Hand-over note after the visit: six-rotor survey drone

The customer makes field equipment and sells it by catalogue to survey offices, inspection contractors and university field labs. They want a battery hexacopter that carries exchangeable sensor pods. It is a premium product: endurance and easy repair count for more than price. They expect to sell 100 a year.

The catalogue line is fixed:
- 1,600 mm between opposite rotors
- 2.8 kg of pod
- 45 minutes of hover without a pod
- 1,270 W in hover at 44.4 V nominal, to suit their chargers

What the users need:
- Take-off mass with pod no more than 20 kg, as one person lifts it.
- It travels in two cases, one 750 x 750 x 600 mm inside, the other 650 mm long inside.
- One person rigs it in the field without tools. No rotor may end up where it turns the wrong way.
- It lands hard now and then: 1.5 m/s, level, with the pod on.
- It works outdoors in strong sun and light rain.
- The motors stay dead until someone arms them at the aircraft, and the pilot can cut them.
- It needs satellite positioning with a compass, pilot control, telemetry and live video.

The pods exist already. Each is up to 300 mm square and 200 mm high. It hangs from four headed studs with 5 mm necks and 9 mm heads, in two rows 72 mm apart. The left pair stands 26 mm apart, the right pair 36 mm. A 3.5 mm locking hole lies 12 mm outside the right row, 5 mm forward of its middle. The pod has one M12 eight-pole plug, draws up to 1.5 A at 12 V, and must not be shaken by the rotors. Pods are changed by hand.

The maker has a general machine shop and an assembly room. Outside suppliers do sheet metal, tube work, welding, casting, forging, extrusion, plastics, rubber, printed parts and circuit boards. Nobody laminates in-house.

**Design reasoning**

**What 45 minutes asks of the rotors**

I plan for 13 kg without a pod and 15.8 kg with one. Neighbouring rotor axes lie 800 mm apart. A 744 mm propeller leaves about 55 mm between discs.

Six such discs cover 2.6 m², so 13 kg needs about 570 W in ideal hover. At 45% from battery to air that is 1,270 W. With 600 mm propellers the same sum gives 1,270 x 744/600 = 1,575 W, and the flight ends after 37 minutes.

Two six-cell packs in series give 44.4 V. Hover takes 1,270 x 0.75 = 953 Wh. Common 22 Ah packs hold 977 Wh together, and with a fifth kept back they would last only 37 minutes. So I take dearer 27 Ah packs of the same mass and size, with 1,199 Wh. The flight controller lands the aircraft by itself with a fifth of the charge left, so 1,199 x 0.8 = 959 Wh can be used. That allows 1,279 W in hover, which must be measured before the packs are ordered.

The motor is a bought outrunner rated at 1.4 N m lasting and 2.6 N m peak. Peak thrust is 87 N at 3,480 rpm. With the pod each rotor lifts 26 N, which takes 2.6 x 26/87 = 0.8 N m. All six at peak give 522 N against a weight of 155 N.

The model isn't down to 13 kg yet. Its bought pieces weigh 8.3 kg, the made ones with their fasteners 6.6 kg, and the cables add about 0.5 kg. At 15.4 kg hover takes 1,270 x (15.4/13)^1.5 = 1,640 W, and 959 Wh last 35 minutes. So 2.4 kg must come off, and the other sums here are for the weight after that. Until then the aircraft weighs 18.2 kg or 179 N with a pod, which the rotors still lift, and a hard landing brings 20 J, which the legs still take.

**Arms that can't be stiff enough**

The rotors hover at 29 to 32 turns a second and peak at 58. A 35 x 1 aluminium tube, held rigidly at its root with 0.6 kg at its end, swings at about 36 Hz. That is inside the working range. Getting above 58 Hz would take 2.6 times the stiffness, even on a perfectly rigid hub.

So I go below the range. Each arm socket has a waist of 25 mm outside and 22 mm inside. It adds 0.063 mm/N to the tube's 0.032, and the arm drops to about 21 Hz. The price is that each run-up passes this frequency on the ground.

The waist's worst section carries 87 x 644 = 56 N m. Over 614 mm³ that is 91 MPa, and 7075 yields at about 500. Fatigue at the waist's 3 mm fillets, with the swings of each run-up, still has to be worked out.

Carbon arms would be lighter. These arms sweep upward on a 950 mm radius, so carbon would need its own moulds, while aluminium tube is simply rolled. The mass limit allows it. Water runs down to the root, where each arm has a 4 mm drain.

**Getting it into two cases**

Folding arms were the first idea. From a joint 330 mm out, the arm reaches another 521 mm. Folded down it hits the floor, which is only 375 mm below. Folded sideways it reaches 617 mm from the middle, far outside the case.

So the arms unplug. A 36 mm spigot enters its socket by 55 mm, and a hand-turned M45 x 1.5 collar draws its flange home. One bought plug inside carries power and signals. The blades fold back over the arm, which is then 576 mm long.

A close key on top sets the arm upright. A second key underneath sits at one of five angles, 20° apart, from 145° to 225° round. Two angles would be enough to keep each rotor's direction right, but a red front arm would then still fit a white arm's socket of the same hand, and the arm with the video antenna gives a picture in one socket only. So each red arm and the video arm has an angle of its own. Only the two white anticlockwise arms, which are alike, can change places. The price is that a spare arm fits fewer sockets.

**A frame inside the hub**

A load-bearing plastic hub would be far too soft for the tuned arms. The load goes through metal instead. Six milled root blocks stand between two 2 mm decks, and each takes 87 x 655 = 57 N m from its arm. Over a deck spacing of 54 mm that is about 1.05 kN, as compression in the 7075 upper deck and tension in the 6061 lower one. Six folded sheet webs tie block to block, so that the decks can't slide over each other.

The shells keep weather out and carry the dome, antennas and small fittings, but no arm loads. They are formed from 1.6 mm ASA, which stands sunlight, and twelve key screws hold them.

**Batteries above, pod below**

The packs lie on a tray under the dome, which opens with one captive thumb screw. This leaves the belly free. The pod plate's underside is 242 mm above the floor, so a 200 mm pod clears it by about 40 mm, allowing for the plate's screw heads.

The plate has four keyholes and a sprung plunger. The unequal stud pairs let a pod on one way only. Four wire-rope isolators of 3 N/mm carry it, and with 2.8 kg they swing at about 10 Hz, well under the hover speed. Evenly loaded, each bears 7 N at rest, but about 23 N in a full-thrust climb. Isolators for 10 N would be well past their rating, so these are rated for 25 N. The climb stretches them by (23 - 7)/3 = 5 mm. They are 25 mm high, and their ropes pull straight only after about 11 mm. But the locked pod hangs 5 mm aft of their middle. In that climb the rear two, 45 mm back, bear 2.8 x 33 x 50/90 / 2 = 26 N each, which is too much. So the isolators and the plate's ears have to move 5 mm aft.

**Legs that bend before they break**

Two bows of 16 x 2 tube in 7075 stand on two skids. A leg reaches 241 mm out from its clamp and yields at 275 x 503/241 = 574 N. It gives about 0.06 mm/N, so it stores ½ x 574² x 0.06 = 10 J. A 1.5 m/s landing brings 18 J to four legs.

**Power, signals and stopping**

A distribution board on the lower deck feeds each arm through a 30 A fuse. A motor draws 27 A at peak, and its 60 A controller sits in the motor cup under the metal seat. There is no main fuse, because its failure would drop the aircraft. I rely on the packs' own protection, and the anti-spark plugs serve as the isolator. That protection would drop the aircraft too if it tripped in flight. Six motors at peak take 6 x 27 = 162 A and the packs are rated for 170 A, so its trip point has to be settled with their supplier.

A separate safety processor holds all throttles off until a long press of the arming button, and obeys the pilot's motor cut. The compass sits with the satellite antenna on a mast, 208 mm out and about 100 mm from the nearest power leads.

Rotors idling at 12 turns a second would shake the pod, which swings at 10 Hz. So there is no idling on the ground. The armed rotors stand still until take-off, while the speed controllers sound a tone through the motors to warn people off. Then they run straight up past 10 Hz. Each speed controller reports its motor's speed, and the aircraft lifts only if all six turn.

**What 100 aircraft a year pays for**

- Motor cups, 600 a year, are investment cast in A356. Wall, ribs, seat and neck come in one piece, and milling them from solid would cut most of the block away.
- Cup covers, also 600, are injection moulded, with 1° of draft on their bosses.
- Shells and dome, 100 each, are formed from sheet, which needs only simple tools.
- Decks, webs, tray and pod plate are laser cut, and bent where needed.
- Root blocks, gear beams and propeller hubs are milled. Sockets, spigots and collars are turned.
- Antenna holders are printed in PA12, as their numbers are small.

Motors, blades, controllers, radios, plugs, isolators and standard fasteners are bought. The brass key and lock screws are turned.

**Building and repairing it**

The frame is built first: lower deck, blocks, webs, sockets, board and wiring, then the upper deck. The shells close round it, and the landing gear bolts through the lower one into four root blocks. Arms are built separately and plugged in. Tray, packs, dome and propellers come last. For repair the upper shell comes off once the dome, the two side arms, the mast, the whip clamps and the key screws are removed. The lower one also needs the landing gear off. A damaged arm is swapped by hand.

**Check against the brief**

- 1,600 mm between opposite rotors: met, with each axis 800 mm out.
- 2.8 kg of pod: lift met, with 522 N of thrust against 155 N. Isolators missed: in a full-thrust climb the rear two see 26 N against a 25 N rating. Moved 5 mm aft, each would see 23 N if the pod's weight lies midway between its studs, which the customer has to tell us.
- 1,270 W at 44.4 V: voltage met. Power missed on paper, with 1,640 W at the model's 15.4 kg, and to be tested once the weight is down.
- 45 minutes: missed on paper, with 35 minutes at the model's 15.4 kg. At 13 kg it would be met with a fifth of the charge kept back, 959 Wh against 953 Wh, to be tested. The margin is thin: one more kilogram would cut the flight to 41 minutes.
- 20 kg: met at an estimated 18.2 kg, to be weighed.
- Cases: met for the sizes given. The body measures 669 x 652 x 499 mm against 750 x 750 x 600, an arm 576 mm against 650. Whether all six arms go in depends on the second case's width and height, which have to be asked for.
- Rigging without tools: met, as collars, blades, battery plugs and thumb screw are worked by hand. Rotor direction: met, as no socket takes an arm of the other hand, and the keys also keep the red arms and the video arm in their places.
- Hard landing: missed with the pod on, legs to be tested. The legs hold on paper, 40 J against 18 J, but the pod's isolators go well past their 25 N. A 200 mm pod has 40 mm of room, of which the legs take about 23 mm. The isolators would have to stretch by another 23 mm, but their ropes are straight after 11 mm, so they may tear and drop the pod.
- Pod size: met at rest, with 40 mm under a 200 mm pod, and legs over 220 mm from the middle where the pod reaches 150 mm. Studs: met, with 10 mm keyholes for 9 mm heads and 5.2 mm slots for 5 mm necks. Plug: met, with an M12 eight-pole socket fused at 2 A against 1.5 A. Vibration: to be tested in the run-up and in flight.
- Arming and motor cut: provided, to be tested.
- Positioning and radio links: provided, range to be tested, and the compass's error with the power leads at full current.
- Sun: the shells' ASA stands it, the printed PA12 holders are to be tested. The hub has no vents, so the packs' temperature in it has to be worked out for the hottest day the customer names. Light rain: seals, bungs and drains are there, to be tested.
- Cost: not costed.

**What comes next**

The hard landing needs steel stops that catch the pod plate after 6 mm, when each isolator, with the pod centred, bears 7 + 3 x 6 = 25 N. They aren't in the model that follows, and they hold up its release.

The plate is what makes them hard to size. Bent by 23 mm, the four legs push with 4 x 23/0.06 = 1,530 N and stop 15.8 kg at 97 m/s². The pod then pulls with 2.8 x 97 = 272 N, or 68 N on each of four stops. If they catch on the rails, 42 mm out from the studs, a 20 mm wide ear of the 2 mm plate sees about 214 MPa, and 6061 yields at about 275. The blow at the end of the 6 mm comes on top. That blow has to be worked out, and with it a stiffer plate that still takes the pods' studs. Then both need a drop test.

The weight holds up the release as well: 2.4 kg has to come off before the catalogue's power and flight time can be met. Where it comes off is still open. The six sockets, spigots, tubes and motor cups weigh about 2.8 kg together, but lighter ones change the arms' tuning.

design.py (build123d, millimetres) builds the pieces and their assembly, and ends with product, the parts list, where each made piece names the folder of its shop programs. Its other words: bodies: what moves as one, the first standing still; joins: how the copies of a body hold; joints: a tree, each at 0 in the pose drawn; holds_by: the pair that keeps a setting, or hand, or load; stops: copies that meet at the end of a range; cables: drawn only; order: each copy with the way it comes from, and how far; show: about six seconds of the product at work; carries: the load of its use; yearly: how many are made in a year; spec: the ratings, loads, sizes and flows of such a product; drives: what moves each axis; tools: tool points with their payload; balances: it walks, flies, swims or balances. Part 1 of 4:

FILE: design.py
"""Six-rotor survey aircraft, 1600 mm between opposite rotors. +Y is forward, between the red arms."""

import functools
import math

from build123d import *


def sin(degrees):
    return math.sin(math.radians(degrees))


def cos(degrees):
    return math.cos(math.radians(degrees))


def tan(degrees):
    return math.tan(math.radians(degrees))


def polar(radius, degrees):
    return radius * cos(degrees), radius * sin(degrees)


# Layout. Heights are measured from the level of the arm roots (the skids' from the floor), stations along an arm from the hub's axis.
WHEELBASE, ARM_COUNT, ARM_LEVEL = 1600, 6, 375
ROTOR_R, ARM_STEP = WHEELBASE / 2, 360 / ARM_COUNT
ARMS = range(ARM_COUNT)
RED_ARMS, CW_ARMS, WHIP_ARMS, MAST_ARM, VIDEO_ARM = (1, 2), (0, 2, 4), (0, 3), 3, 4
WHITE_ARMS = tuple(k for k in ARMS if k not in RED_ARMS)
CCW_ARMS = tuple(k for k in ARMS if k not in CW_ARMS)
PROPELLER_ANGLES = (81, 143, 27, 89, 146, 29)
SIDES = (-1, 1)
CORNERS = [(i, j) for i in SIDES for j in SIDES]
M3_CLOSE, M3_CLEAR, M4_CLEAR, BOND = 3.1, 3.4, 4.5, 0.2
CLINCH_M3, CLINCH_M4, CLINCH_M6 = (3, 4.2, 6.3, 1.5), (4, 5.4, 7.9, 2), (6, 8.7, 11, 4)  # self-clinching nuts: thread, hole, body, height
PLATE = 2

HUB_R, HUB_TOP, HUB_FLOOR, SHELL_WALL = 170, 48, -52, 1.6
SHOULDER_R, BELLY_R, BELLY_TURN, KEEL_R, RIM_R, HATCH_D = 95, 36, 52, 111, 5, 280
KEEL_X, KEEL_Z = HUB_R - BELLY_R + (BELLY_R - KEEL_R) * cos(BELLY_TURN), (KEEL_R - BELLY_R) * sin(BELLY_TURN)
STUB_ROOT, STUB_ROOT_D, STUB_NECK, STUB_END, STUB_D, STUB_BLEND = 120, 73, 276, 308, 49, 16
COAX_AT, LEAD_HOLE, GROMMET_BORE, GROMMET_D, GROMMET_LIP = 232, 6, 3, 9, 1.5
STUB_ANTENNA_BEARINGS, STUB_ANTENNA_LEAN = (262, 278), 18
BUTTON_BEARING, BUTTON_LEAN, PANEL_THREAD = 270, 32, 12  # arming button under the tail and pod socket in the middle
SEAM_END, SEAM_H, SEAM_T, SEAM_PLAY = 268, 6, 1.2, 0.25  # strips behind the seam

# Dome and its fastening
DOME_R, DOME_CROWN_R, DOME_SLOPE, DOME_KNEE_R, DOME_SKIRT, DOME_H, DOME_WALL = 154, 256, 36, 8, 80, 56, 1.4
GASKET_D, GASKET_W, GASKET_T, GASKET_SQUEEZE = 309, 10, 3, 1
DOME_Z = HUB_TOP + GASKET_T - GASKET_SQUEEZE
HOOK_BEARINGS, HOOK_W, HOOK_T, HOOK_TOE = (70, 110), 16, 3, 4
LATCH_BEARING, LATCH_W, LATCH_T, LATCH_BEND_R, LATCH_UPPER, LATCH_LOWER = 270, 10, 1, 2, 34, 20
LATCH_RIVETS, LATCH_RIVET_D, LATCH_END = (-4.5, 4.5), 2.5, 5
RIVET_NUT_D, RIVET_NUT_L, RIVET_NUT_MOUTH, RIVET_NUT_FLANGE = 5, 9, 4.5, 0.6
THUMB_L, THUMB_WAIST_L, CLIP_BORE, CLIP_D, CLIP_T = 12, 7.5, 2.3, 6, 0.6  # a clip on the thumb screw's waist keeps it in the latch

# Inner frame
BLOCK_IN, BLOCK_L, BLOCK_W, BLOCK_TOP, BLOCK_FOOT = 122, 22, 43, 22, -30
BLOCK_ARCH_W, BLOCK_ARCH_H, BLOCK_ARCH_R, BLOCK_TAP, BLOCK_BOLT_TAP = 27, 9, 4.5, 8, 11.5
BLOCK_SCREWS = [(x, y) for x in (5, 17) for y in (-17.5, 17.5)]
BLOCK_BOLTS, BLOCK_PINS = BLOCK_SCREWS[:2], BLOCK_SCREWS[2:]
DOWEL_D, DOWEL_L = 3, 6
BLOCK_OUT, BLOCK_WALL, BLOCK_ROOF, BLOCK_CHAMFER = BLOCK_IN + BLOCK_L, 7, 3, 3
ROOT_PILOT_D, ROOT_PILOT_PLAY, ROOT_FLANGE_T, ROOT_PIN_Z, ROOT_PIN_L = 26, 0.05, 8, 17.5, 10
ROOT_SCREWS = [(i * 9, j * 15) for i, j in CORNERS]
# The sockets' waists tune the arms to 16 to 22 Hz, under the rotors' 26 Hz in a descent and 31 Hz in hover.
WAIST_D, WAIST_BORE, WAIST_END, WAIST_R = 25, 22, 250, 3
WEB_T, WEB_H, WEB_START, WEB_KNEE, WEB_KINK, WEB_BEND_R, WEB_HOLE, WEB_NOTCH_D = 1, 40, 2, 24, 10, 2, 26, 26.5
LINER_BORE, LINER_L, LINER_LIP = 19.5, 6, 1
LOWER_DECK_FLAT, LOWER_DECK_EYE, LOWER_DECK_LOBE = 120, 54, 46
UPPER_DECK_D, UPPER_DECK_SIDE, UPPER_DECK_FRONT = 326, 152, 138
BAY_L, BAY_W, BAY_R, RECESS_L, RECESS_W, RECESS_R = 222, 194, 16, 114, 206, 2.5  # for two packs of up to 210 x 92 x 67; the recesses take their straps
TRIM_L, TRIM_NOSE, TRIM_GRIP, TRIM_LIP = 106, 3, 6, 1.5
DECK_UNDER, UPPER_DECK_TOP = BLOCK_FOOT - PLATE, BLOCK_TOP + PLATE
POST_X, POST_Y, POST_L, POST_AF = 58, 63, 20, 7
POSTS = [(i * POST_X, j * POST_Y) for i, j in CORNERS]

# Arm joint: spigot 36 H8/f7 and collar thread M45 x 1.5
ARM_D, ARM_WALL = 35, 1
JOINT_AT, SPIGOT_D, SPIGOT_PLAY, SPIGOT_L = 330, 36, 0.05, 55
COLLAR_THREAD, COLLAR_PITCH = 45, 1.5
SOCKET_LEDGE_D, SOCKET_LEDGE_L, SOCKET_CONE_L, SOCKET_D, SOCKET_BAND_D = 31, 15, 3, 39, 45.5
SOCKET_THREAD_L, SOCKET_RELIEF_D, SOCKET_RELIEF_W, SOCKET_BAND_W = 16, 42.8, 3, 9
KEY_AT, KEY_D, KEY_SLOT_W, KEY_SLOT_L, LOCK_AT = 283, 3, 3.1, 12, 361
CODE_SLOT_W, SLOT_FLARE_L, SLOT_FLARE = 5, 2, 1.2
CODE_CW, CODE_CCW = 165, 205  # roll of a second key under each stub, which lets in only an arm that belongs there
CODE_RED_CW, CODE_RED_CCW, CODE_VIDEO = 225, 145, 185  # no two rolls add up to 360, so that no arm goes in with its slots exchanged
STUD_HEAD_D, STUD_HEAD_H, STUD_SLOT_W, STUD_SLOT_H = 14, 2.5, 1.5, 1.2
KEY_THREAD_L, KEY_L, LOCK_L = 6.2, 8.1, 4.4
KEY_SHOULDER_D, KEY_SHOULDER_L, KEY_RELIEF_W, KEY_HOLE = 6, (STUB_D - SOCKET_BAND_D) / 2, 1.1, 7.5
FLANGE_D, FLANGE_T, TAIL_L, TAIL_BORE, SHROUD_BORE, PLUG_BORE, PLUG_BORE_L = 42.5, 3, 38, 26, 32.4, 30, 44
TAIL_HOLLOW_D, TAIL_HOLLOW_L = 29, 35
TAIL_D = ARM_D - 2 * ARM_WALL - BOND
SEAL_AT, SEAL_W, SEAL_D, CORD = -6, 2, 33.7, 1.5
COLLAR_D, COLLAR_SKIRT, COLLAR_SKIRT_L, COLLAR_SKIRT_D, COLLAR_RELIEF_W = 49, 20, 5, 45.2, 4
COLLAR_LIP, COLLAR_NOSE, COLLAR_NOSE_D, COLLAR_BORE = 2.5, 7, 40, 35.6
FLUTES, FLUTE_D, FLUTE_DEPTH, FLUTE_BAND = 18, 6, 0.7, 7
PLUG_L, SHROUD_L, PLUG_PLAY, PLUG_SCREW_AT, PLUG_SCREW_TIP = 21, 13, 0.1, 17, 11.8
RECEPTACLE_L, RECEPTACLE_FLANGE, RECEPTACLE_FLOAT, NOSE_D, NOSE_L, NOSE_FLAT = 14, 2.5, 0.3, 27, 8, 12
SOCKET_SCREW_AT, SOCKET_TAIL_D, SOCKET_TAIL_L = 263, 37, 19

ARM_START, ARM_ROOT_L, ARM_BEND_R, ARM_BEND, ARM_TIP_L = JOINT_AT + FLANGE_T, 52, 950, 19, 47
ARM_END_X = ARM_START + ARM_ROOT_L + ARM_BEND_R * sin(ARM_BEND) + ARM_TIP_L * cos(ARM_BEND)
ARM_END_Z = ARM_BEND_R * (1 - cos(ARM_BEND)) + ARM_TIP_L * sin(ARM_BEND)
DRAIN_AT, DRAIN_D = 377, 4  # at the lowest place of each arm, just outside the spigot
COAX_TURN = 3  # a hole for the antenna lead on one arm, and a second drain on the others
BUNG_D, BUNG_T, NECK_BUNG_AT = 29.5, 5, 2  # a bung at each end of the arm keeps rain from the plug
# The leads' lanes through the arm and its bungs: across, up, diameter. The light's two leads share one.
MOTOR_LANES, LIGHT_LANE, COAX_LANE, LIGHT_LEAD_D = [(-7.5, -4, 3.5), (-2.5, -4, 3.5), (3.5, -4.5, 3)], (8, -1, 2.8), (0, 6, 2.5), 1.3
BUNG_HOLES = [*MOTOR_LANES, LIGHT_LANE, COAX_LANE]
TIP_SCREW_AT = 16  # back from the arm's tip, underneath: it sets the rotor's axis upright and pins the cup

# Motor cup and what it holds
CUP_Z, CUP_D, CUP_H, CUP_WALL, CUP_FOOT_R = 36, 102, 52, 1.5, 10
NECK_DRAFT, NECK_BLEND = 3, 4
NECK_L, NECK_BORE, NECK_BORE_L, NECK_BORE_RISE = 32, 28, 52, 0.5
SEAT_Z, SEAT_T, SEAT_D, SEAT_EYE = 30, 4, 54, 18
RIB_Y, RIB_T, RIB_TOP, RIB_GAP, RIB_RISE_AT, RIB_CREST, RIB_KEEL, RIB_HEEL, RIB_TAIL = 20, 4, 33.5, 16, 24, 38.5, 15.5, 20, 26
PILLAR_X, PILLAR_D, PILLAR_TAP, RIB_FILLET = 32, 6.5, 7, 1
RIB_LEVEL_AT, RIB_RUN_OUT = 38, 3  # the ribs carry the rotor's alternating moment: they meet the wall square, and run out into wall and seat on a radius
COVER_WALL, COVER_LIP_H, COVER_LIP_T, COVER_PLAY, WELL_D, BOSS_FILLET, DRAFT = 1.8, 3, 1.2, 0.3, 7, 0.8, 1  # the cup's foot comes off
LENS_D, LENS_T, LENS_SEAT, WINDOW_D, VENT_AT, VENT_L, VENT_W = 28, 1, 0.6, 23, 27, 24, 6
LIGHT_L, LIGHT_W, LIGHT_CORNER, LIGHT_Z, LIGHT_HOLES, LIGHT_LEAD, LIGHT_LEAD_PITCH, BOARD_T = 48, 22, 4, 8.5, 38, (-7, 8), 4.2, 1.6
ESC_L, ESC_W, ESC_H, ESC_HOLES, ESC_EAR, ESC_PAD = 52, 34, 12, 44, 2.5, 1

# Motor, 8108 class
MOTOR_D, MOTOR_H, MOTOR_BASE_D, MOTOR_BASE_H, MOTOR_PCD, PROP_PCD, PILOT_D = 90, 34, 54, 7, 35, 23, 10
STATOR_D, STATOR_BORE, STATOR_Z, STATOR_H, SLOTS, POLES, SPOKES = 81, 54, 11, 8, 36, 42, 6
BEARING_BORE, BEARING_D, BEARING_W, BEARING_LEVELS = 15, 24, 5, (3, 17)
BELL_BORE, BELL_SKIRT, BELL_UNDER, BELL_TOP, BELL_HUB_D = 86, 8, 23, 27, 44
MOTOR_Z = CUP_Z + SEAT_Z + SEAT_T

# Propeller, 744 across, 260 pitch: bought blades on a made hub
PIVOT_AT, PIVOT_D, PIVOT_PLAY, EYE_D, EYE_T, WASHER_T = 29, 8, 0.2, 26, 6, 0.5  # posts and washers
WASHER_D, SEAT_RING_BORE, SEAT_RING_T, FRICTION_CORD, EYE_PLAY = 24, 13, 1.5, 1.8, 0.05
PROP_HUB_T, PROP_BLOCK_L, CLAMP_PLATE_T, BLADE_FOLD = 4, 31, 2.5, 92
BLADE_Z = PROP_HUB_T + SEAT_RING_T + EYE_PLAY + EYE_T / 2
PROP_HUB_L, PROP_HUB_H = 2 * PIVOT_AT + EYE_D, BLADE_Z + EYE_T / 2 + WASHER_T
# Radius; leading edge forward and up; trailing edge forward and up; thickness; land at the leading and the trailing edge
BLADE_ROWS = [
    (46, 13, 0, -13, 0, 6, 6, 6),
    (62, 16, 1.5, -19, -3.5, 5.6, 3.4, 2.6),
    (80, 18, 3, -31, -9, 5.2, 2, 1.2),
    (102, 19, 4, -42, -14, 4.8, 1.4, 0.8),
    (128, 20, 4, -47, -15, 4.5, 1.2, 0.8),
    (158, 20, 4, -46, -12.5, 4.2, 1.2, 0.8),
    (194, 20, 4, -39, -8.5, 3.8, 1.2, 0.8),
    (235, 20, 4, -31, -5, 3.3, 1.1, 0.8),
    (278, 19, 4, -24, -2.5, 2.8, 1, 0.8),
    (320, 18, 4, -18, -0.8, 2.4, 1, 0.8),
    (358, 17, 4, -13, 0.5, 2, 1, 0.8),
]
BLADE_TIP_ROWS = [BLADE_ROWS[-1], (365, 8, 1.5, -13, -2, 1.7, 1, 0.8), (372, -6, -4.5, -13, -6, 1.3, 1, 0.8)]
AEROFOIL = ((0.06, 0.55), (0.3, 1), (0.6, 0.75), (0.85, 0.3))  # share of the chord, share of the thickness
CAMBER = 0.035

BOW_D, BOW_WALL, BOW_FLAT, BOW_R, BOW_TURN, BOW_LEAN, BOW_TOP = 16, 2, 168, 213, 76, 9, -71
SKID_D, SKID_WALL, SKID_L, SKID_Z, BOW_FEET = 10, 1.5, 644, 10, 194
TEE_D, TEE_H, TEE_BALL_D, TEE_FLOOR, TEE_PIN_Z, TEE_PLAY = 19.5, 36, 16, 12, 26, 0.3
PAD_D, PAD_L, PAD_DEPTH, RUBBER_GRIP = 16, 20, 16, 0.4
FOOT_D, FOOT_L = 2 * SKID_Z, 24  # a rubber foot beside each tee
BOW_RISE = (ARM_LEVEL + BOW_TOP - SKID_Z) / cos(BOW_LEAN)
BOW_LEG = (BOW_RISE - BOW_R * (1 - cos(BOW_TURN))) / sin(BOW_TURN)
BOW_Y = BOW_FEET / 2 - BOW_RISE * sin(BOW_LEAN)
SKID_X = BOW_FLAT / 2 + BOW_R * sin(BOW_TURN) + BOW_LEG * cos(BOW_TURN)
BOW_FOOT_X, BOW_FOOT_Z = SKID_X - TEE_FLOOR * cos(BOW_TURN), TEE_FLOOR * sin(BOW_TURN) - BOW_RISE
TEE_SKEW = math.degrees(math.asin(sin(BOW_TURN) * sin(BOW_LEAN)))
GEAR_X, GEAR_Y, _ = Vector(BLOCK_IN + BLOCK_BOLTS[0][0], BLOCK_BOLTS[0][1]).rotate(Axis.Z, ARM_STEP)  # the gear is bolted into four root blocks
GEAR_POSTS, GEAR_POST_D, GEAR_POST_L, GEAR_HOLE = [(i * GEAR_X, j * GEAR_Y) for i, j in CORNERS], 10, DECK_UNDER - HUB_FLOOR, 13
BEAM_L, BEAM_W, BEAM_WAIST_L, BEAM_WAIST_H, CLAMP_GAP = 228, 10, 60, 11, 0.5
BEAM_H, BEAM_END_H, BEAM_FULL_L, BEAM_END_L, BEAM_TAP = HUB_FLOOR - BOW_TOP - CLAMP_GAP, 13, 140, 20, 7
CAP_L, CAP_H, CAP_SCREW = 35, 13, 13

# Pod mount: 12 mm payload rails 155 apart
RAIL_D, RAIL_WALL, RAIL_GAUGE, RAIL_L, RAIL_Z = 12, 1, 155, 248, -98
HANGER_W, HANGER_T, HANGER_SCREWS = 10, 6, (BEAM_END_H / 4, 3 * BEAM_END_H / 4)  # the screws, down from the beam's top
RAIL_CLAMP_Y, RAIL_CLAMP_W, RAIL_CLAMP_H, RAIL_CLAMP_JAW, RAIL_CLAMP_SCREW, RAIL_CLAMP_SLIT = 45, 8, 16, 15, 10.5, 1
ISOLATOR_H, ISOLATOR_BAR, ISOLATOR_ROPE, ISOLATOR_PITCH = 25, (8, 16, 5), 1.6, 10  # the pod swings on the four at 10 Hz
POD_Z = RAIL_Z - RAIL_CLAMP_H / 2 - ISOLATOR_H - PLATE
POD_L, POD_W, POD_EAR_W, KEYHOLE_X, KEYHOLE_D, KEYHOLE_SLOT, KEYHOLE_TRAVEL, PLUNGER_X = 114, 64, 20, 36, 10, 5.2, 10, 48
KEYHOLES = [(i * KEYHOLE_X, j * y) for i, y in zip(SIDES, (13, 18)) for j in SIDES]

# Battery and electrics
PACK_L, PACK_W, PACK_H, PACK_EDGE, PACK_GAP = 205, 90, 65, 4, 0.5
PACK_PLAY, HANDLE_L, HANDLE_W, HANDLE_H = 7, 56, 16, 7
TRAY_T, TRAY_BEND_R, TRAY_STOP_H, TRAY_STOP_W, BATTERY_PAD_T, STOP_PAD_T, STOP_PAD_H = 1, 1, 18, 150, 5, 2, 12
TRAY_L, TRAY_W, TRAY_Z = PACK_L + PACK_PLAY + 2 * STOP_PAD_T, 2 * PACK_W + PACK_GAP, BLOCK_FOOT + POST_L
PACK_Z = TRAY_Z + TRAY_T + BATTERY_PAD_T
TRAY_WINDOWS = [(i * 80, j * 28, 34, 44) for i, j in CORNERS] + [(i * 44, 0, 22, 96) for i in SIDES]
TRAY_NOTCH_W, TRAY_NOTCH_L = 60, 22
STRAP_X, STRAP_W, STRAP_T = 42, 20, 1.2
PDB_D, PDB_LIFT = 124, 4
PDB_HOLES = [polar(36, bearing) for bearing in (30, 150, 210, 330)]
PDB_TOP = BLOCK_FOOT + PDB_LIFT + BOARD_T
POWER_LANE, POWER_PITCH, SIGNAL_LANE, CONTROLLER_LANES, POD_FEED_BEARING = -5, 7.2, 9, (5, -8), 201
POLES_X, POLES_Y, POLE_PITCH = -3, -17, 19
BATTERY_POLES = [(POLES_X + side * POLE_PITCH / 2, POLES_Y) for side in SIDES]  # minus, plus
TERMINAL_W, TERMINAL_H, TERMINAL_TAP, TERMINAL_PINS, TERMINAL_PITCH, TERMINAL_HOLE, TERMINAL_PIN_W, TERMINAL_PIN_L = 13, 7, 6, 5, 2.54, 1.5, 1.13, 3
LUG_PALM_W, LUG_PALM_T, LUG_REACH, LUG_BARREL_D, LUG_BARREL_L = 10, 1.5, 19, 7, 11
MAIN_LEAD_D, MAIN_LEAD_Z, GUIDE_Y, GUIDE_W, GUIDE_WALL, GUIDE_HOLES, GUIDE_FOOT = 6.5, -16.5, -72, 8, 2, 44, 3
HOOD_WALL, HOOD_PLAY, HOOD_RELIEF, HOOD_SKIRT = 1.4, 0.5, 4, 5
UNIT_R, REGULATOR_BEARINGS, VIDEO_BEARING = 100, (30, 150, 330), 210
REGULATOR_SIZE, REGULATOR_HOLES, REGULATOR_FOOT, RADIO_SIZE, RECEIVER_SIZE = (36, 22, 10), 24, 2, (38, 26, 11), (32, 20, 7)
TELEMETRY_Y, RECEIVER_Y, INLET_Y = 123, -99, -120
CONTROLLER_Y, CONTROLLER_SIZE, CONTROLLER_TRAY_L = 98, (44, 34, 12), 64
DAMPER_D, DAMPER_H, DAMPER_NECK, DAMPER_WALL = 12, 8, 5, 1
DAMPERS = [(i * 27, j * 12) for i, j in CORNERS]
INLET_X, INLET_L, INLET_W, INLET_R, INLET_ABOVE, INLET_BELOW, INLET_HOLES, INLET_FOOT = 24, 32, 18, 3, 8, 16, 12, 3
BATTERY_PLUG_H, BATTERY_PLUG_DEPTH, BATTERY_PLUG_GRIP = 22, 12, 0.04

# Antennas
MAST_AT, MAST_H, MAST_D, MAST_BORE, RING_W, RING_T, RING_PLAY, RING_SLIT, LUG_L, LUG_T = 208, 84, 26, 13, 14, 4, 0.3, 3, 9, 4
TONGUE_AT, TONGUE_W, TONGUE_T = 232, 13, 3
GNSS_D, GNSS_H, GNSS_NECK_D, GNSS_NECK_H, GNSS_SPIGOT_D, GNSS_SPIGOT_L, GNSS_FLAT = 80, 24, 28, 16, 17.7, 12, 7.35
WHIP_AT, WHIP_L, WHIP_BOSS, STUB_ANTENNA_THREAD = 300, 240, 37, 6
SMA_D, SMA_PITCH, SMA_GRIP, SMA_NUT_H = 6.35, 0.706, 5.5, 2  # SMA, 1/4-36 UNS
JACK_BODY, JACK_L, JACK_FLOOR, FERRULE_D, FERRULE_L = 7, 11, 2.5, 3.5, 8
VIDEO_TURN, VIDEO_CLAMP_L, VIDEO_OFFSET, VIDEO_SHIFT, VIDEO_BOSS, VIDEO_WHIP_L, STUB_ANTENNA_L = 8.5, 32, 11, 6.5, 27, 215, 55

STANDING = (Align.CENTER, Align.CENTER, Align.MIN)
HANGING = (Align.CENTER, Align.CENTER, Align.MAX)


def half_section(points, plane=Plane.XY):
    """The closed outline of a round piece: (along, radius) on XY for the X axis, (radius, height) on XZ for the Z axis."""
    with BuildSketch(plane) as outline:
        with BuildLine():
            Polyline(points, close=True)
        make_face()
    return outline.sketch


def rod(start, way, diameter, length):
    return Solid.make_cylinder(diameter / 2, length, Plane(start, z_dir=way))


def stub_radius(station):
    return STUB_D / 2 + (STUB_ROOT_D - STUB_D) / 2 * max(STUB_NECK - station, 0) / (STUB_NECK - STUB_ROOT)


def on_belly(bearing, lean=STUB_ANTENNA_LEAN):
    """A place on the underside of the hub, Z inward."""
    return Rot(0, 0, bearing) * Pos(KEEL_X + KEEL_R * sin(lean), 0, KEEL_Z - KEEL_R * cos(lean)) * Rot(0, -lean, 0)


def code(k):
    if k == VIDEO_ARM:
        return CODE_VIDEO
    if k in RED_ARMS:
        return CODE_RED_CW if k in CW_ARMS else CODE_RED_CCW
    return CODE_CW if k in CW_ARMS else CODE_CCW


def on_key(k, roll):
    """Under the head of a key screw, Z outward."""
    return Rot(0, 0, k * ARM_STEP) * Pos(KEY_AT, 0, 0) * Rot(roll, 0, 0) * Pos(0, 0, STUB_D / 2)


def on_arm(turn):
    """A place on the centre line of the arm's bend, X along it."""
    return Pos(ARM_START + ARM_ROOT_L + ARM_BEND_R * sin(turn), 0, ARM_BEND_R * (1 - cos(turn))) * Rot(0, -turn, 0)


LATCH_FOOT = Rot(0, 0, LATCH_BEARING) * Pos(HUB_R - SHOULDER_R * (1 - cos(LATCH_LOWER)), 0, SHOULDER_R * sin(LATCH_LOWER)) * Rot(0, 90 - LATCH_LOWER, 0)
LATCH_HEAD = Rot(0, 0, LATCH_BEARING) * Pos(DOME_CROWN_R * sin(LATCH_UPPER), 0, DOME_Z + DOME_H - DOME_CROWN_R * (1 - cos(LATCH_UPPER))) * Rot(0, LATCH_UPPER, 0)
LATCH_BEND = 90 - LATCH_LOWER - LATCH_UPPER
LATCH_EYE = (LATCH_HEAD.inverse() * LATCH_FOOT * Pos(0, 0, RIVET_NUT_FLANGE + CLIP_T)).position
LATCH_DROP = -LATCH_EYE.Z / sin(LATCH_BEND)
LATCH_CORNER = LATCH_EYE.X - LATCH_DROP * cos(LATCH_BEND)
ARM_TIP = Pos(ARM_END_X, 0, ARM_END_Z) * Rot(0, -ARM_BEND, 0)
NECK = Pos(-ROTOR_R, 0, -CUP_Z) * ARM_TIP
STUB_TAPER = math.degrees(math.atan((STUB_ROOT_D - STUB_D) / 2 / (STUB_NECK - STUB_ROOT)))
TONGUE = Pos(TONGUE_AT, 0, stub_radius(TONGUE_AT)) * Rot(0, STUB_TAPER, 0)
BUTTON, POD_SOCKET = on_belly(BUTTON_BEARING, BUTTON_LEAN), Pos(0, 0, KEEL_Z - KEEL_R)


# Hub

@functools.cache
def hub_body(inset):
    """The hub with its six stubs, smaller all round by inset; an inset body runs on past the stubs' ends."""
    with BuildPart() as bowl:
        with BuildSketch(Plane.XZ):
            with BuildLine():
                shoulder = CenterArc((HUB_R - SHOULDER_R, 0), SHOULDER_R - inset, 0, math.degrees(math.asin((HUB_TOP - inset) / (SHOULDER_R - inset))))
                belly = JernArc(shoulder @ 0, (0, -1), BELLY_R - inset, -BELLY_TURN)
                keel = JernArc(belly @ 1, belly % 1, KEEL_R - inset, BELLY_TURN - 90)
                Polyline(keel @ 1, (0, (keel @ 1).Y), (0, HUB_TOP - inset), shoulder @ 1)
            make_face()
        revolve(axis=Axis.Z)
    with BuildPart() as stub:
        end, radius = STUB_END + 2 * inset, STUB_D / 2 - inset
        revolve(half_section([(STUB_ROOT, 0), (end, 0), (end, radius), (STUB_NECK, radius), (STUB_ROOT, STUB_ROOT_D / 2 - inset)]), Axis.X)
    with BuildPart() as hub:
        add(bowl.part.rotate(Axis.Z, ARM_STEP / 2))
        with PolarLocations(0, ARM_COUNT):
            add(stub.part)
        fillet([edge for edge in hub.edges().filter_by(GeomType.BSPLINE) if edge.center().length < STUB_NECK], STUB_BLEND + inset)
        fillet(hub.faces().sort_by(Axis.Z)[-1].edges(), RIM_R - inset)
    return hub.part


def hole_at(place, diameter, way=-1):
    """Mouth, direction and diameter of a hole along a place's Z axis."""
    return tuple(place.position), tuple(way * place.z_axis.direction), diameter


def upper_shell_holes():
    holes = [hole_at(on_key(k, 0), KEY_HOLE) for k in ARMS]
    holes.append(((*polar(MAST_AT, MAST_ARM * ARM_STEP), stub_radius(MAST_AT)), (0, 0, -1), MAST_BORE))
    return holes + [hole_at(place, RIVET_NUT_D) for place in (LATCH_FOOT, Rot(0, 0, MAST_ARM * ARM_STEP) * TONGUE)]


def lower_shell_holes():
    holes = [hole_at(on_key(k, code(k)), KEY_HOLE) for k in ARMS]
    holes += [hole_at(place, PANEL_THREAD + 0.5, 1) for place in (BUTTON, POD_SOCKET)]
    holes += [((*polar(COAX_AT, k * ARM_STEP), -stub_radius(COAX_AT)), (0, 0, 1), LEAD_HOLE) for k in WHIP_ARMS]
    return holes + [hole_at(on_belly(bearing), STUB_ANTENNA_THREAD + 0.5, 1) for bearing in STUB_ANTENNA_BEARINGS]


def shell_holes(holes):
    return [rod(Vector(mouth) - Vector(way) * 2, way, diameter, 8) for mouth, way, diameter in holes]


@functools.cache
def hub_skin():
    with BuildPart() as skin:
        add(hub_body(0))
        add(hub_body(SHELL_WALL), mode=Mode.SUBTRACT)
    return skin.part


def make_upper_shell():
    with BuildPart() as shell:
        add(hub_skin())
        split(bisect_by=Plane.XY, keep=Keep.TOP)
        with Locations((0, 0, HUB_TOP)):
            Cylinder(HATCH_D / 2, 3 * SHELL_WALL, mode=Mode.SUBTRACT)
        add(shell_holes(upper_shell_holes()), mode=Mode.SUBTRACT)
    return shell.part


def make_lower_shell():
    with BuildPart() as shell:
        add(hub_skin())
        split(bisect_by=Plane.XY, keep=Keep.BOTTOM)
        add(shell_holes(lower_shell_holes()), mode=Mode.SUBTRACT)
        with Locations([(x, y, HUB_FLOOR) for x, y in GEAR_POSTS]):
            Cylinder(GEAR_HOLE / 2, GEAR_POST_L, align=STANDING, mode=Mode.SUBTRACT)
    return shell.part


def seam_plan(inset):
    """The hub's outline at the seam with two of its stubs, smaller all round by inset."""
    root, end = STUB_ROOT_D / 2 - inset, stub_radius(STUB_NECK) - inset
    with BuildSketch() as plan:
        Circle(HUB_R - inset)
        with PolarLocations(0, 2, 0, 2 * ARM_STEP):
            Polygon((STUB_ROOT, -root), (STUB_NECK, -end), (STUB_NECK, end), (STUB_ROOT, root), align=None)
        fillet([corner for corner in plan.vertices() if Vector(corner).length < HUB_R and corner.Y > 1], STUB_BLEND + inset)
    return plan.sketch


def make_seam_strip():
    """Bonded into the lower shell from one stub to the next; the upper shell slips over it."""
    with BuildPart() as strip:
        with BuildSketch():
            add(seam_plan(SHELL_WALL + SEAM_PLAY))
            add(seam_plan(SHELL_WALL + SEAM_PLAY + SEAM_T), mode=Mode.SUBTRACT)
            Polygon((0, 0), (SEAM_END, 0), polar(SEAM_END / cos(ARM_STEP / 2), ARM_STEP / 2), polar(SEAM_END, ARM_STEP), align=None, mode=Mode.INTERSECT)
        extrude(amount=SEAM_H / 2, both=True)
    return strip.part


@functools.cache
def dome_body(inset):
    """The dome as a solid that runs on below its rim."""
    with BuildPart() as body:
        with BuildSketch(Plane.XZ):
            with BuildLine():
                crown = JernArc((0, DOME_H - inset), (1, 0), DOME_CROWN_R - inset, -DOME_SLOPE)
                knee = JernArc(crown @ 1, crown % 1, DOME_KNEE_R - inset, DOME_SLOPE - DOME_SKIRT)
                skirt = PolarLine(knee @ 1, DOME_KNEE_R, -DOME_SKIRT)
                Polyline(skirt @ 1, (0, (skirt @ 1).Y), crown @ 0)
            make_face()
        revolve(axis=Axis.Z)
    return body.part


def dome_holes():
    places = [Pos(0, 0, -DOME_Z) * LATCH_HEAD * Pos(x, 0, 0) for x in LATCH_RIVETS]
    return [(tuple(p.position), tuple(-p.z_axis.direction), LATCH_RIVET_D + 0.1) for p in places]


def make_dome():
    with BuildPart() as dome:
        add(dome_body(0))
        add(dome_body(DOME_WALL), mode=Mode.SUBTRACT)
        split(bisect_by=Plane.XY, keep=Keep.TOP)
        add(shell_holes(dome_holes()), mode=Mode.SUBTRACT)
    return dome.part


def make_dome_gasket():
    with BuildPart() as gasket:
        with BuildSketch():
            Circle(GASKET_D / 2)
            Circle(GASKET_D / 2 - GASKET_W, mode=Mode.SUBTRACT)
        extrude(amount=GASKET_T)
    return gasket.part


def make_dome_hook():
    """Bonded inside the dome; its toe slides under the hatch's rim."""
    back, under = HATCH_D / 2 - 0.4, HUB_TOP - SHELL_WALL - DOME_Z - 0.1
    crown_z = lambda r: DOME_H - DOME_CROWN_R + math.sqrt((DOME_CROWN_R - DOME_WALL - 0.1) ** 2 - r * r)
    heel, middle, toe = back - 16, back - 6, back + HOOK_TOE
    with BuildPart() as hook:
        with BuildSketch(Plane.XZ):
            with BuildLine():
                ThreePointArc((heel, crown_z(heel)), (middle, crown_z(middle)), (toe, crown_z(toe)))
                Polyline((toe, crown_z(toe)), (toe, crown_z(toe) - 2), (back, crown_z(toe) - 4), (back, under), (toe - 1.5, under), (toe, under - 1), (toe, under - HOOK_T),
                         (back - HOOK_T, under - HOOK_T), (back - HOOK_T, crown_z(back) - HOOK_T), (heel, crown_z(heel) - 2), (heel, crown_z(heel)))
            make_face()
        revolve(axis=Axis.Z, revolution_arc=math.degrees(HOOK_W / back))
    return hook.part


def make_dome_latch():
    """A strap riveted to the dome's tail, held down by a thumb screw."""
    lead = LATCH_BEND_R * tan(LATCH_BEND / 2)
    eye = Pos(LATCH_EYE) * Rot(0, LATCH_BEND, 0)
    with BuildPart() as latch:
        with BuildSketch(Plane.XZ):
            with BuildLine():
                sides = []
                for lift in (0, LATCH_T):
                    head = Line((LATCH_RIVETS[0] - LATCH_END, lift), (LATCH_CORNER - lead, lift))
                    bend = JernArc(head @ 1, (1, 0), LATCH_BEND_R + lift, -LATCH_BEND)
                    foot = PolarLine(bend @ 1, LATCH_DROP - lead + LATCH_END, -LATCH_BEND)
                    sides.append((head @ 0, foot @ 1))
                for ends in zip(*sides):
                    Line(*ends)
            make_face()
        extrude(amount=LATCH_W / 2, both=True)
        tips = latch.edges().filter_by(lambda edge: abs(edge.length - LATCH_T) < 1e-6).sort_by(Axis.X)
        fillet(tips[:2] + tips[-2:], LATCH_W / 2 - 1)
        with Locations([(x, 0, 0) for x in LATCH_RIVETS]):
            Cylinder(LATCH_RIVET_D / 2 + 0.05, 4 * LATCH_T, mode=Mode.SUBTRACT)
        with Locations(eye):
            Cylinder(M3_CLEAR / 2, 4 * LATCH_T, mode=Mode.SUBTRACT)
    return latch.part


def block_holes(pattern):
    """Where the six root blocks meet a deck."""
    return [tuple(Vector(BLOCK_IN + x, y).rotate(Axis.Z, k * ARM_STEP))[:2] for k in ARMS for x, y in pattern]


def regulator_holes():
    return [polar(UNIT_R + side * REGULATOR_HOLES / 2, bearing) for bearing in REGULATOR_BEARINGS for side in SIDES]


DAMPER_FEET = [(x, CONTROLLER_Y + y) for x, y in DAMPERS]
GUIDE_FEET = [(POLES_X + side * GUIDE_HOLES / 2, GUIDE_Y) for side in SIDES]
LOWER_DECK_NUTS = GUIDE_FEET + regulator_holes()
LOWER_DECK_SCREWS = [spot for spot in block_holes(BLOCK_BOLTS) if all(math.dist(spot, post) > 1 for post in GEAR_POSTS)]
INLET_SCREWS = [(0, INLET_Y + side * INLET_HOLES / 2) for side in SIDES]


def make_lower_deck():
    with BuildPart() as deck:
        with BuildSketch() as plan:
            RegularPolygon(LOWER_DECK_FLAT, ARM_COUNT, major_radius=False)
            with PolarLocations(BLOCK_IN, ARM_COUNT):
                Rectangle(2 * BLOCK_L, LOWER_DECK_LOBE)
            fillet(plan.vertices(), 4)
            Circle(LOWER_DECK_EYE / 2, mode=Mode.SUBTRACT)
            with PolarLocations(76, ARM_COUNT):
                SlotOverall(78, 14, mode=Mode.SUBTRACT)
            with PolarLocations(62, ARM_COUNT, ARM_STEP / 2):
                Circle(14, mode=Mode.SUBTRACT)
            with Locations([polar(106, k * ARM_STEP + side * 15) for k in ARMS for side in SIDES if k * ARM_STEP + side * 15 not in (75, 105)]):
                Circle(9, mode=Mode.SUBTRACT)
            with Locations((0, CONTROLLER_Y)):
                RectangleRounded(26, 26, 6, mode=Mode.SUBTRACT)
            with Locations(block_holes(BLOCK_BOLTS)):
                Circle(M4_CLEAR / 2, mode=Mode.SUBTRACT)
            with Locations(block_holes(BLOCK_PINS)):
                Circle(DOWEL_D / 2, mode=Mode.SUBTRACT)
            with Locations(DAMPER_FEET):
                Circle(DAMPER_NECK / 2, mode=Mode.SUBTRACT)
            with Locations(POSTS):
                Circle(CLINCH_M4[1] / 2, mode=Mode.SUBTRACT)
            with Locations(LOWER_DECK_NUTS + PDB_HOLES):
                Circle(CLINCH_M3[1] / 2, mode=Mode.SUBTRACT)
        extrude(amount=PLATE)
    return deck.part


def make_upper_deck():
    """A ring round the battery bay that takes the arms' thrust in compression. Leads pass its three flats."""
    with BuildPart() as deck:
        with BuildSketch() as plan:
            Circle(UPPER_DECK_D / 2)
            with Locations((0, UPPER_DECK_FRONT)):
                Rectangle(2 * UPPER_DECK_SIDE, UPPER_DECK_D, align=(Align.CENTER, Align.MAX), mode=Mode.INTERSECT)
            fillet(plan.vertices(), 20)
            RectangleRounded(BAY_L, BAY_W, BAY_R, mode=Mode.SUBTRACT)
            Rectangle(RECESS_L, RECESS_W, mode=Mode.SUBTRACT)
            fillet([corner for corner in plan.vertices() if abs(abs(corner.X) - RECESS_L / 2) < 0.01], RECESS_R)
            with Locations([(side * INLET_X, INLET_Y) for side in SIDES]):
                RectangleRounded(INLET_L + 0.6, INLET_W + 0.6, INLET_R + 0.3, mode=Mode.SUBTRACT)
            with Locations(block_holes(BLOCK_SCREWS) + INLET_SCREWS):
                Circle(M3_CLEAR / 2, mode=Mode.SUBTRACT)
        extrude(amount=PLATE)
    return deck.part


def make_root_block():
    """Hollow toward the hub, where the heads of the socket's four screws lie."""
    pocket = BLOCK_TOP - BLOCK_ROOF - BLOCK_FOOT
    with BuildPart() as block:
        with BuildSketch(Plane.YZ):
            with Locations((0, BLOCK_FOOT)):
                Rectangle(BLOCK_W, BLOCK_TOP - BLOCK_FOOT, align=(Align.CENTER, Align.MIN))
                RectangleRounded(BLOCK_ARCH_W, 2 * BLOCK_ARCH_H, BLOCK_ARCH_R, mode=Mode.SUBTRACT)
            Circle(ROOT_PILOT_D / 2, mode=Mode.SUBTRACT)
            with Locations(ROOT_SCREWS):
                Circle(M4_CLEAR / 2, mode=Mode.SUBTRACT)
        extrude(amount=BLOCK_L)
        chamfer(block.edges().filter_by(GeomType.CIRCLE).filter_by(lambda edge: edge.radius > BLOCK_ARCH_R + 1).sort_by(Axis.X)[-1], 0.5)
        chamfer(block.edges().filter_by(Axis.Z).group_by(SortBy.LENGTH)[-1].group_by(Axis.X)[0], BLOCK_CHAMFER)
        with BuildSketch(Plane.YZ):
            with Locations((0, BLOCK_FOOT)):
                RectangleRounded(BLOCK_ARCH_W, 2 * pocket, BLOCK_ARCH_R)
        extrude(amount=BLOCK_L - BLOCK_WALL, mode=Mode.SUBTRACT)
        with Locations([(x, y, BLOCK_TOP) for x, y in BLOCK_SCREWS]):
            Cylinder(3 / 2, BLOCK_TAP, align=HANGING, mode=Mode.SUBTRACT)
        with Locations([(x, y, BLOCK_FOOT) for x, y in BLOCK_BOLTS]):
            Cylinder(4 / 2, BLOCK_BOLT_TAP, align=STANDING, mode=Mode.SUBTRACT)
        with Locations([(x, y, BLOCK_FOOT) for x, y in BLOCK_PINS]):
            Cylinder(DOWEL_D / 2, DOWEL_L, align=STANDING, mode=Mode.SUBTRACT)
        add(rod((BLOCK_L, 0, ROOT_PIN_Z), (-1, 0, 0), DOWEL_D, ROOT_PIN_L / 2), mode=Mode.SUBTRACT)
    return block.part


WEB_MIDDLE, WEB_FOLD = Plane.XZ.rotated((0, 0, ARM_STEP / 2)), ARM_STEP - 2 * WEB_KINK
WEB_OFFSET = BLOCK_OUT * cos(WEB_KINK) + WEB_KNEE * sin(WEB_KINK)
WEB_LEG = math.dist((BLOCK_OUT, WEB_KNEE), polar(WEB_OFFSET / cos(WEB_FOLD / 2), ARM_STEP / 2))


def make_hub_web():
    """Ties one root block to the next, so that the decks can't shear against each other. Each end is clamped under half of a socket's flange."""
    with BuildPart() as cuts:
        with BuildSketch(Plane.YZ.offset(BLOCK_OUT)):
            Circle(WEB_NOTCH_D / 2)
            with Locations(ROOT_SCREWS):
                Circle(M4_CLEAR / 2)
        extrude(amount=WEB_T)
        with Locations(Pos(BLOCK_OUT, WEB_KNEE) * Rot(0, 0, WEB_KINK) * Pos(0, WEB_LEG / 2)):
            Cylinder(WEB_HOLE / 2, 4 * WEB_T, rotation=(0, 90, 0))
        mirror(about=WEB_MIDDLE)
    with BuildPart() as web:
        with BuildSketch():
            with BuildLine():
                faces = []
                for lift in (0, WEB_T):
                    tab = [Vector(BLOCK_OUT + lift, y) for y in (WEB_START, WEB_KNEE + lift * tan(WEB_KINK / 2))]
                    far_tab = [Vector(corner.X, -corner.Y).rotate(Axis.Z, ARM_STEP) for corner in reversed(tab)]
                    FilletPolyline(*tab, polar((WEB_OFFSET + lift) / cos(WEB_FOLD / 2), ARM_STEP / 2), *far_tab, radius=WEB_BEND_R + lift)
                    faces.append((tab[0], far_tab[-1]))
                for ends in zip(*faces):
                    Line(*ends)
            make_face()
        extrude(amount=WEB_H / 2, both=True)
        add(cuts.part, mode=Mode.SUBTRACT)
    return web.part


def tube(diameter, wall, length):
    """A length of stock tube along X."""
    with BuildPart() as stock:
        with BuildSketch(Plane.YZ):
            Circle(diameter / 2)
            Circle(diameter / 2 - wall, mode=Mode.SUBTRACT)
        extrude(amount=length)
    return stock.part


# Arm joint. Socket, spigot and collar have their origin at the socket's mouth, X outward.

KEY_X, SOCKET_SCREW_X, KEY_ROLLS = KEY_AT - JOINT_AT, SOCKET_SCREW_AT - JOINT_AT, (0, CODE_CW, CODE_CCW, CODE_RED_CW, CODE_RED_CCW, CODE_VIDEO)
SOCKET_RELIEF = -SOCKET_THREAD_L - SOCKET_RELIEF_W
SOCKET_RIM = STUB_END - JOINT_AT
SOCKET_BAND = SOCKET_RIM - SOCKET_BAND_W
SOCKET_FLOOR = -SPIGOT_L - RECEPTACLE_FLANGE - 0.5
SOCKET_LEDGE, SOCKET_BACK = SOCKET_FLOOR - SOCKET_LEDGE_L, WAIST_END - JOINT_AT
SOCKET_SEAT, SOCKET_END = BLOCK_OUT + WEB_T - JOINT_AT, BLOCK_OUT - BLOCK_WALL - JOINT_AT


def make_socket():
    """In one piece from the root block to the collar. Tapped for the keys of all arms; the lower shell leaves only one of the five lower holes open."""
    body, band, thread, relief, bore, ledge = SOCKET_D / 2, SOCKET_BAND_D / 2, COLLAR_THREAD / 2, SOCKET_RELIEF_D / 2, SPIGOT_D / 2, SOCKET_LEDGE_D / 2
    pilot, flange, waist, cable_way, tail = (ROOT_PILOT_D - ROOT_PILOT_PLAY) / 2, BLOCK_W / 2, WAIST_D / 2, WAIST_BORE / 2, SOCKET_TAIL_D / 2
    key_in, key_out, waist_in = KEY_X - SOCKET_BAND_W / 2, KEY_X + SOCKET_BAND_W / 2, SOCKET_SEAT + ROOT_FLANGE_T
    with BuildPart() as socket:
        revolve(half_section([
            (SOCKET_END, cable_way + 0.5), (SOCKET_END, pilot - 0.5), (SOCKET_END + 0.5, pilot), (SOCKET_SEAT, pilot), (SOCKET_SEAT, flange), (waist_in, flange), (waist_in, waist),
            (SOCKET_BACK, waist), (SOCKET_BACK, tail), (SOCKET_BACK + SOCKET_TAIL_L - 1, tail), (SOCKET_BACK + SOCKET_TAIL_L, body),
            (key_in, body), (key_in, band), (key_out, band), (key_out, body), (SOCKET_BAND, body), (SOCKET_BAND, band),
            (SOCKET_RIM, band), (SOCKET_RIM + 0.5, thread), (SOCKET_RELIEF, thread), (SOCKET_RELIEF, relief), (-SOCKET_THREAD_L, relief), (-SOCKET_THREAD_L, thread), (-1.2, thread), (0, thread - 1.2),
            (0, bore + 0.6), (-1.5, bore), (SOCKET_FLOOR, bore), (SOCKET_FLOOR, ledge), (SOCKET_LEDGE, ledge), (SOCKET_LEDGE - SOCKET_CONE_L, cable_way), (SOCKET_END + 0.9, cable_way)]), Axis.X)
        fillet(socket.edges().filter_by(GeomType.CIRCLE).filter_by(lambda edge: abs(edge.radius - waist) < 0.01), WAIST_R)
        for y, z, diameter in [(y, z, 4) for y, z in ROOT_SCREWS] + [(0, ROOT_PIN_Z, DOWEL_D)]:
            add(rod((SOCKET_SEAT, y, z), (1, 0, 0), diameter, ROOT_FLANGE_T), mode=Mode.SUBTRACT)
        with Locations([Pos(KEY_X, 0, 0) * Rot(roll, 0, 0) for roll in KEY_ROLLS]):
            Cylinder(4 / 2, SOCKET_BAND_D, align=STANDING, mode=Mode.SUBTRACT)
        with Locations((SOCKET_SCREW_X, 0, 0)):
            Cylinder(3 / 2, SOCKET_TAIL_D, align=STANDING, mode=Mode.SUBTRACT)
    return socket.part


def coded_spigot(roll):
    """The close slot on top alone clocks the arm; the roll of the wide one says where the arm belongs. Both mouths are flared."""
    shaft, tail, end, step = (SPIGOT_D - SPIGOT_PLAY) / 2, TAIL_D / 2, FLANGE_T + TAIL_L, PLUG_BORE_L - SPIGOT_L
    with BuildPart() as spigot:
        revolve(half_section([
            (-SPIGOT_L, SHROUD_BORE / 2), (-SPIGOT_L, shaft - 0.6), (1.5 - SPIGOT_L, shaft), (SEAL_AT - SEAL_W / 2, shaft), (SEAL_AT - SEAL_W / 2, SEAL_D / 2),
            (SEAL_AT + SEAL_W / 2, SEAL_D / 2), (SEAL_AT + SEAL_W / 2, shaft), (0, shaft), (0, FLANGE_D / 2), (FLANGE_T, FLANGE_D / 2), (FLANGE_T, tail),
            (end - 0.5, tail), (end, tail - 0.5), (end, NECK_BORE / 2), (end - BUNG_T, NECK_BORE / 2), (end - BUNG_T, TAIL_BORE / 2),
            (step + TAIL_HOLLOW_L + 2, TAIL_BORE / 2), (step + TAIL_HOLLOW_L, TAIL_HOLLOW_D / 2), (step + 1, TAIL_HOLLOW_D / 2), (step, PLUG_BORE / 2),
            (SHROUD_L - SPIGOT_L, PLUG_BORE / 2), (SHROUD_L - SPIGOT_L, SHROUD_BORE / 2)]), Axis.X)
        for turn, width in ((0, KEY_SLOT_W), (roll, CODE_SLOT_W)):
            with BuildSketch(Plane.XY.rotated((turn, 0, 0))):
                with Locations((-SPIGOT_L, 0)):
                    SlotOverall(2 * KEY_SLOT_L, width)
                    Polygon((0, width / 2 + SLOT_FLARE), (0, -width / 2 - SLOT_FLARE), (SLOT_FLARE_L, -width / 2), (SLOT_FLARE_L, width / 2), align=None)
            extrude(amount=SPIGOT_D, mode=Mode.SUBTRACT)
        with Locations((LOCK_AT - JOINT_AT, 0, 0), (PLUG_SCREW_AT - SPIGOT_L, 0, 0)):
            Cylinder(3 / 2, SPIGOT_D, align=STANDING, mode=Mode.SUBTRACT)
    return spigot.part


def make_spigot_cw():
    return coded_spigot(CODE_CW)


def make_spigot_ccw():
    return coded_spigot(CODE_CCW)


def make_spigot_red_cw():
    return coded_spigot(CODE_RED_CW)


def make_spigot_red_ccw():
    return coded_spigot(CODE_RED_CCW)


def make_spigot_video():
    return coded_spigot(CODE_VIDEO)

def make_collar():
    """The fluted nut that draws the spigot's flange against the socket."""
    outside, thread, skirt, nose = COLLAR_D / 2, COLLAR_THREAD / 2, COLLAR_SKIRT_D / 2, FLANGE_T + COLLAR_NOSE
    with BuildPart() as collar:
        revolve(half_section([
            (-COLLAR_SKIRT, skirt + 0.4), (-COLLAR_SKIRT, outside - 0.4), (0.4 - COLLAR_SKIRT, outside), (FLANGE_T + COLLAR_LIP, outside), (nose, COLLAR_NOSE_D / 2),
            (nose, COLLAR_BORE / 2), (FLANGE_T, COLLAR_BORE / 2), (FLANGE_T, skirt), (FLANGE_T - COLLAR_RELIEF_W, skirt), (FLANGE_T - COLLAR_RELIEF_W, thread),
            (COLLAR_SKIRT_L - COLLAR_SKIRT, thread), (COLLAR_SKIRT_L - COLLAR_SKIRT, skirt), (0.8 - COLLAR_SKIRT, skirt)]), Axis.X)
        with BuildSketch(Plane.YZ.offset(FLUTE_BAND - COLLAR_SKIRT)):
            with PolarLocations(outside - FLUTE_DEPTH + FLUTE_D / 2, FLUTES):
                Circle(FLUTE_D / 2)
        extrude(amount=COLLAR_SKIRT + nose, mode=Mode.SUBTRACT)
    return collar.part


def brass_screw(shank):
    head = STUD_HEAD_D / 2
    with BuildPart() as screw:
        revolve(half_section([(0, STUD_HEAD_H), (head - 1, STUD_HEAD_H), (head, STUD_HEAD_H - 1), (head, 0), *shank], Plane.XZ), Axis.Z)
        with Locations((0, 0, STUD_HEAD_H)):
            Box(2 * STUD_HEAD_D, STUD_SLOT_W, STUD_SLOT_H, align=HANGING, mode=Mode.SUBTRACT)
    return screw.part


def make_key_screw():
    """M4, with thread lock. Its shoulder seats on the socket, its head holds the shell, and its dog point runs in the spigot's slot."""
    shoulder, relief = KEY_SHOULDER_D / 2, KEY_SHOULDER_L + KEY_RELIEF_W
    return brass_screw([(shoulder, 0), (shoulder, -KEY_SHOULDER_L), (KEY_D / 2, -KEY_SHOULDER_L), (KEY_D / 2, -relief), (2, -relief),
                        (2, 0.5 - KEY_THREAD_L), (KEY_D / 2, -KEY_THREAD_L), (KEY_D / 2, -KEY_L), (0, -KEY_L)])


def make_lock_screw():
    """M3, set in epoxy; it pins the arm to its spigot and keeps the collar captive."""
    return brass_screw([(1.5, 0), (1.5, 0.4 - LOCK_L), (1.1, -LOCK_L), (0, -LOCK_L)])


def make_arm():
    with BuildPart() as arm:
        with BuildLine(Plane.XZ):
            Line((ARM_START, 0), (ARM_START + ARM_ROOT_L, 0))
            JernArc((ARM_START + ARM_ROOT_L, 0), (1, 0), ARM_BEND_R, ARM_BEND)
            Line((ARM_END_X - ARM_TIP_L * cos(ARM_BEND), ARM_END_Z - ARM_TIP_L * sin(ARM_BEND)), (ARM_END_X, ARM_END_Z))
        with BuildSketch(Plane.YZ.offset(ARM_START)):
            Circle(ARM_D / 2)
            Circle(ARM_D / 2 - ARM_WALL, mode=Mode.SUBTRACT)
        sweep()
        with Locations((LOCK_AT, 0, 0)):
            Cylinder(M3_CLOSE / 2, ARM_D, align=STANDING, mode=Mode.SUBTRACT)
        with Locations(ARM_TIP * Pos(-TIP_SCREW_AT, 0, 0)):
            Cylinder(M3_CLOSE / 2, ARM_D, align=HANGING, mode=Mode.SUBTRACT)
        with Locations((DRAIN_AT, 0, 0)):
            Cylinder(DRAIN_D / 2, ARM_D, align=HANGING, mode=Mode.SUBTRACT)
        with Locations(on_arm(COAX_TURN)):
            Cylinder(LEAD_HOLE / 2, ARM_D, align=HANGING, mode=Mode.SUBTRACT)
    return arm.part


def make_lead_bung():
    """Closed-cell foam at its free size, threaded on the leads before their plugs are crimped. Squeezed into its bore, it closes round them."""
    with BuildPart() as bung:
        with BuildSketch():
            Circle(BUNG_D / 2)
            for across, up, diameter in BUNG_HOLES:
                with Locations((across, up)):
                    Circle(diameter / 2, mode=Mode.SUBTRACT)
        extrude(amount=BUNG_T)
    return bung.part


# Motor cup. The origin lies under the rotor's axis, X outward.

MOTOR_HOLES = [polar(MOTOR_PCD / 2, 45 + 90 * k) for k in range(4)]
PROP_HOLES = [polar(PROP_PCD / 2, 45 + 90 * k) for k in range(4)]
ESC_TAPS = [(0, side * ESC_HOLES / 2) for side in SIDES]
PILLARS = [(side * PILLAR_X, -side * RIB_Y) for side in SIDES]
NECK_REACH, TIP_SCREW = (ROTOR_R - ARM_END_X) / 2, NECK * Pos(-TIP_SCREW_AT, 0, 0)


def cup_frame():
    """The motor's seat on two ribs that run from the sides of the neck to the far wall, with a gap for the speed controller's ears."""
    wall = CUP_D / 2
    with BuildPart() as frame:
        with BuildSketch([Plane.XZ.offset(side * RIB_Y) for side in SIDES]):
            Polygon((-RIB_LEVEL_AT, RIB_CREST), (-wall, RIB_CREST), (-wall, RIB_KEEL), (-RIB_LEVEL_AT, RIB_KEEL), (0, RIB_HEEL),
                    (0, RIB_TAIL), (wall, RIB_TAIL), (wall, RIB_TOP), (-RIB_RISE_AT, RIB_TOP), align=None)
            with Locations((0, SEAT_Z)):
                RectangleRounded(RIB_GAP, SEAT_Z, RIB_RUN_OUT, align=(Align.CENTER, Align.MAX), mode=Mode.SUBTRACT)
        extrude(amount=RIB_T / 2, both=True)
        Cylinder(wall - CUP_WALL / 2, CUP_H, align=STANDING, mode=Mode.INTERSECT)
        with Locations((0, 0, SEAT_Z)):
            Cylinder(SEAT_D / 2, SEAT_T, align=STANDING)
        with Locations([(x, y, CUP_FOOT_R) for x, y in PILLARS]):
            Cylinder(PILLAR_D / 2, RIB_TOP - CUP_FOOT_R, align=STANDING)
    return frame.part


def cup_casting(spigot_d):
    """Wall, neck, spigot and seat in one."""
    with BuildPart() as neck:
        revolve(half_section([(-NECK_L, 0), (-NECK_L, spigot_d / 2), (0, spigot_d / 2), *([(0, ARM_D / 2)] if spigot_d < ARM_D else []),
                              (NECK_REACH, ARM_D / 2 + NECK_REACH * tan(NECK_DRAFT)), (NECK_REACH, 0)], Plane.XZ), Axis.X)
    with BuildPart() as cup:
        Cylinder(CUP_D / 2, CUP_H + 5 * NECK_BLEND, align=STANDING)
        add(NECK * neck.part)
        fillet(cup.edges().filter_by(GeomType.BSPLINE), NECK_BLEND)
        split(bisect_by=Plane.XY.offset(CUP_H), keep=Keep.BOTTOM)
        Cylinder(CUP_D / 2 + 1, CUP_FOOT_R, align=STANDING, mode=Mode.SUBTRACT)
        Cylinder(CUP_D / 2 - CUP_WALL, CUP_H, align=STANDING, mode=Mode.SUBTRACT)
        add(cup_frame())
        on_ribs = cup.edges(Select.LAST).filter_by(lambda edge: abs(abs(edge.center().Y) - RIB_Y) < RIB_T and abs(edge.center().X) > RIB_GAP)
        at_wall = on_ribs.filter_by(lambda edge: all(math.hypot(end.X, end.Y) > CUP_D / 2 - 2 * CUP_WALL for end in edge.vertices()))
        fillet(at_wall, RIB_RUN_OUT)
        fillet([edge for edge in on_ribs.filter_by(Axis.Z) if edge not in at_wall], RIB_FILLET)
    return cup.part
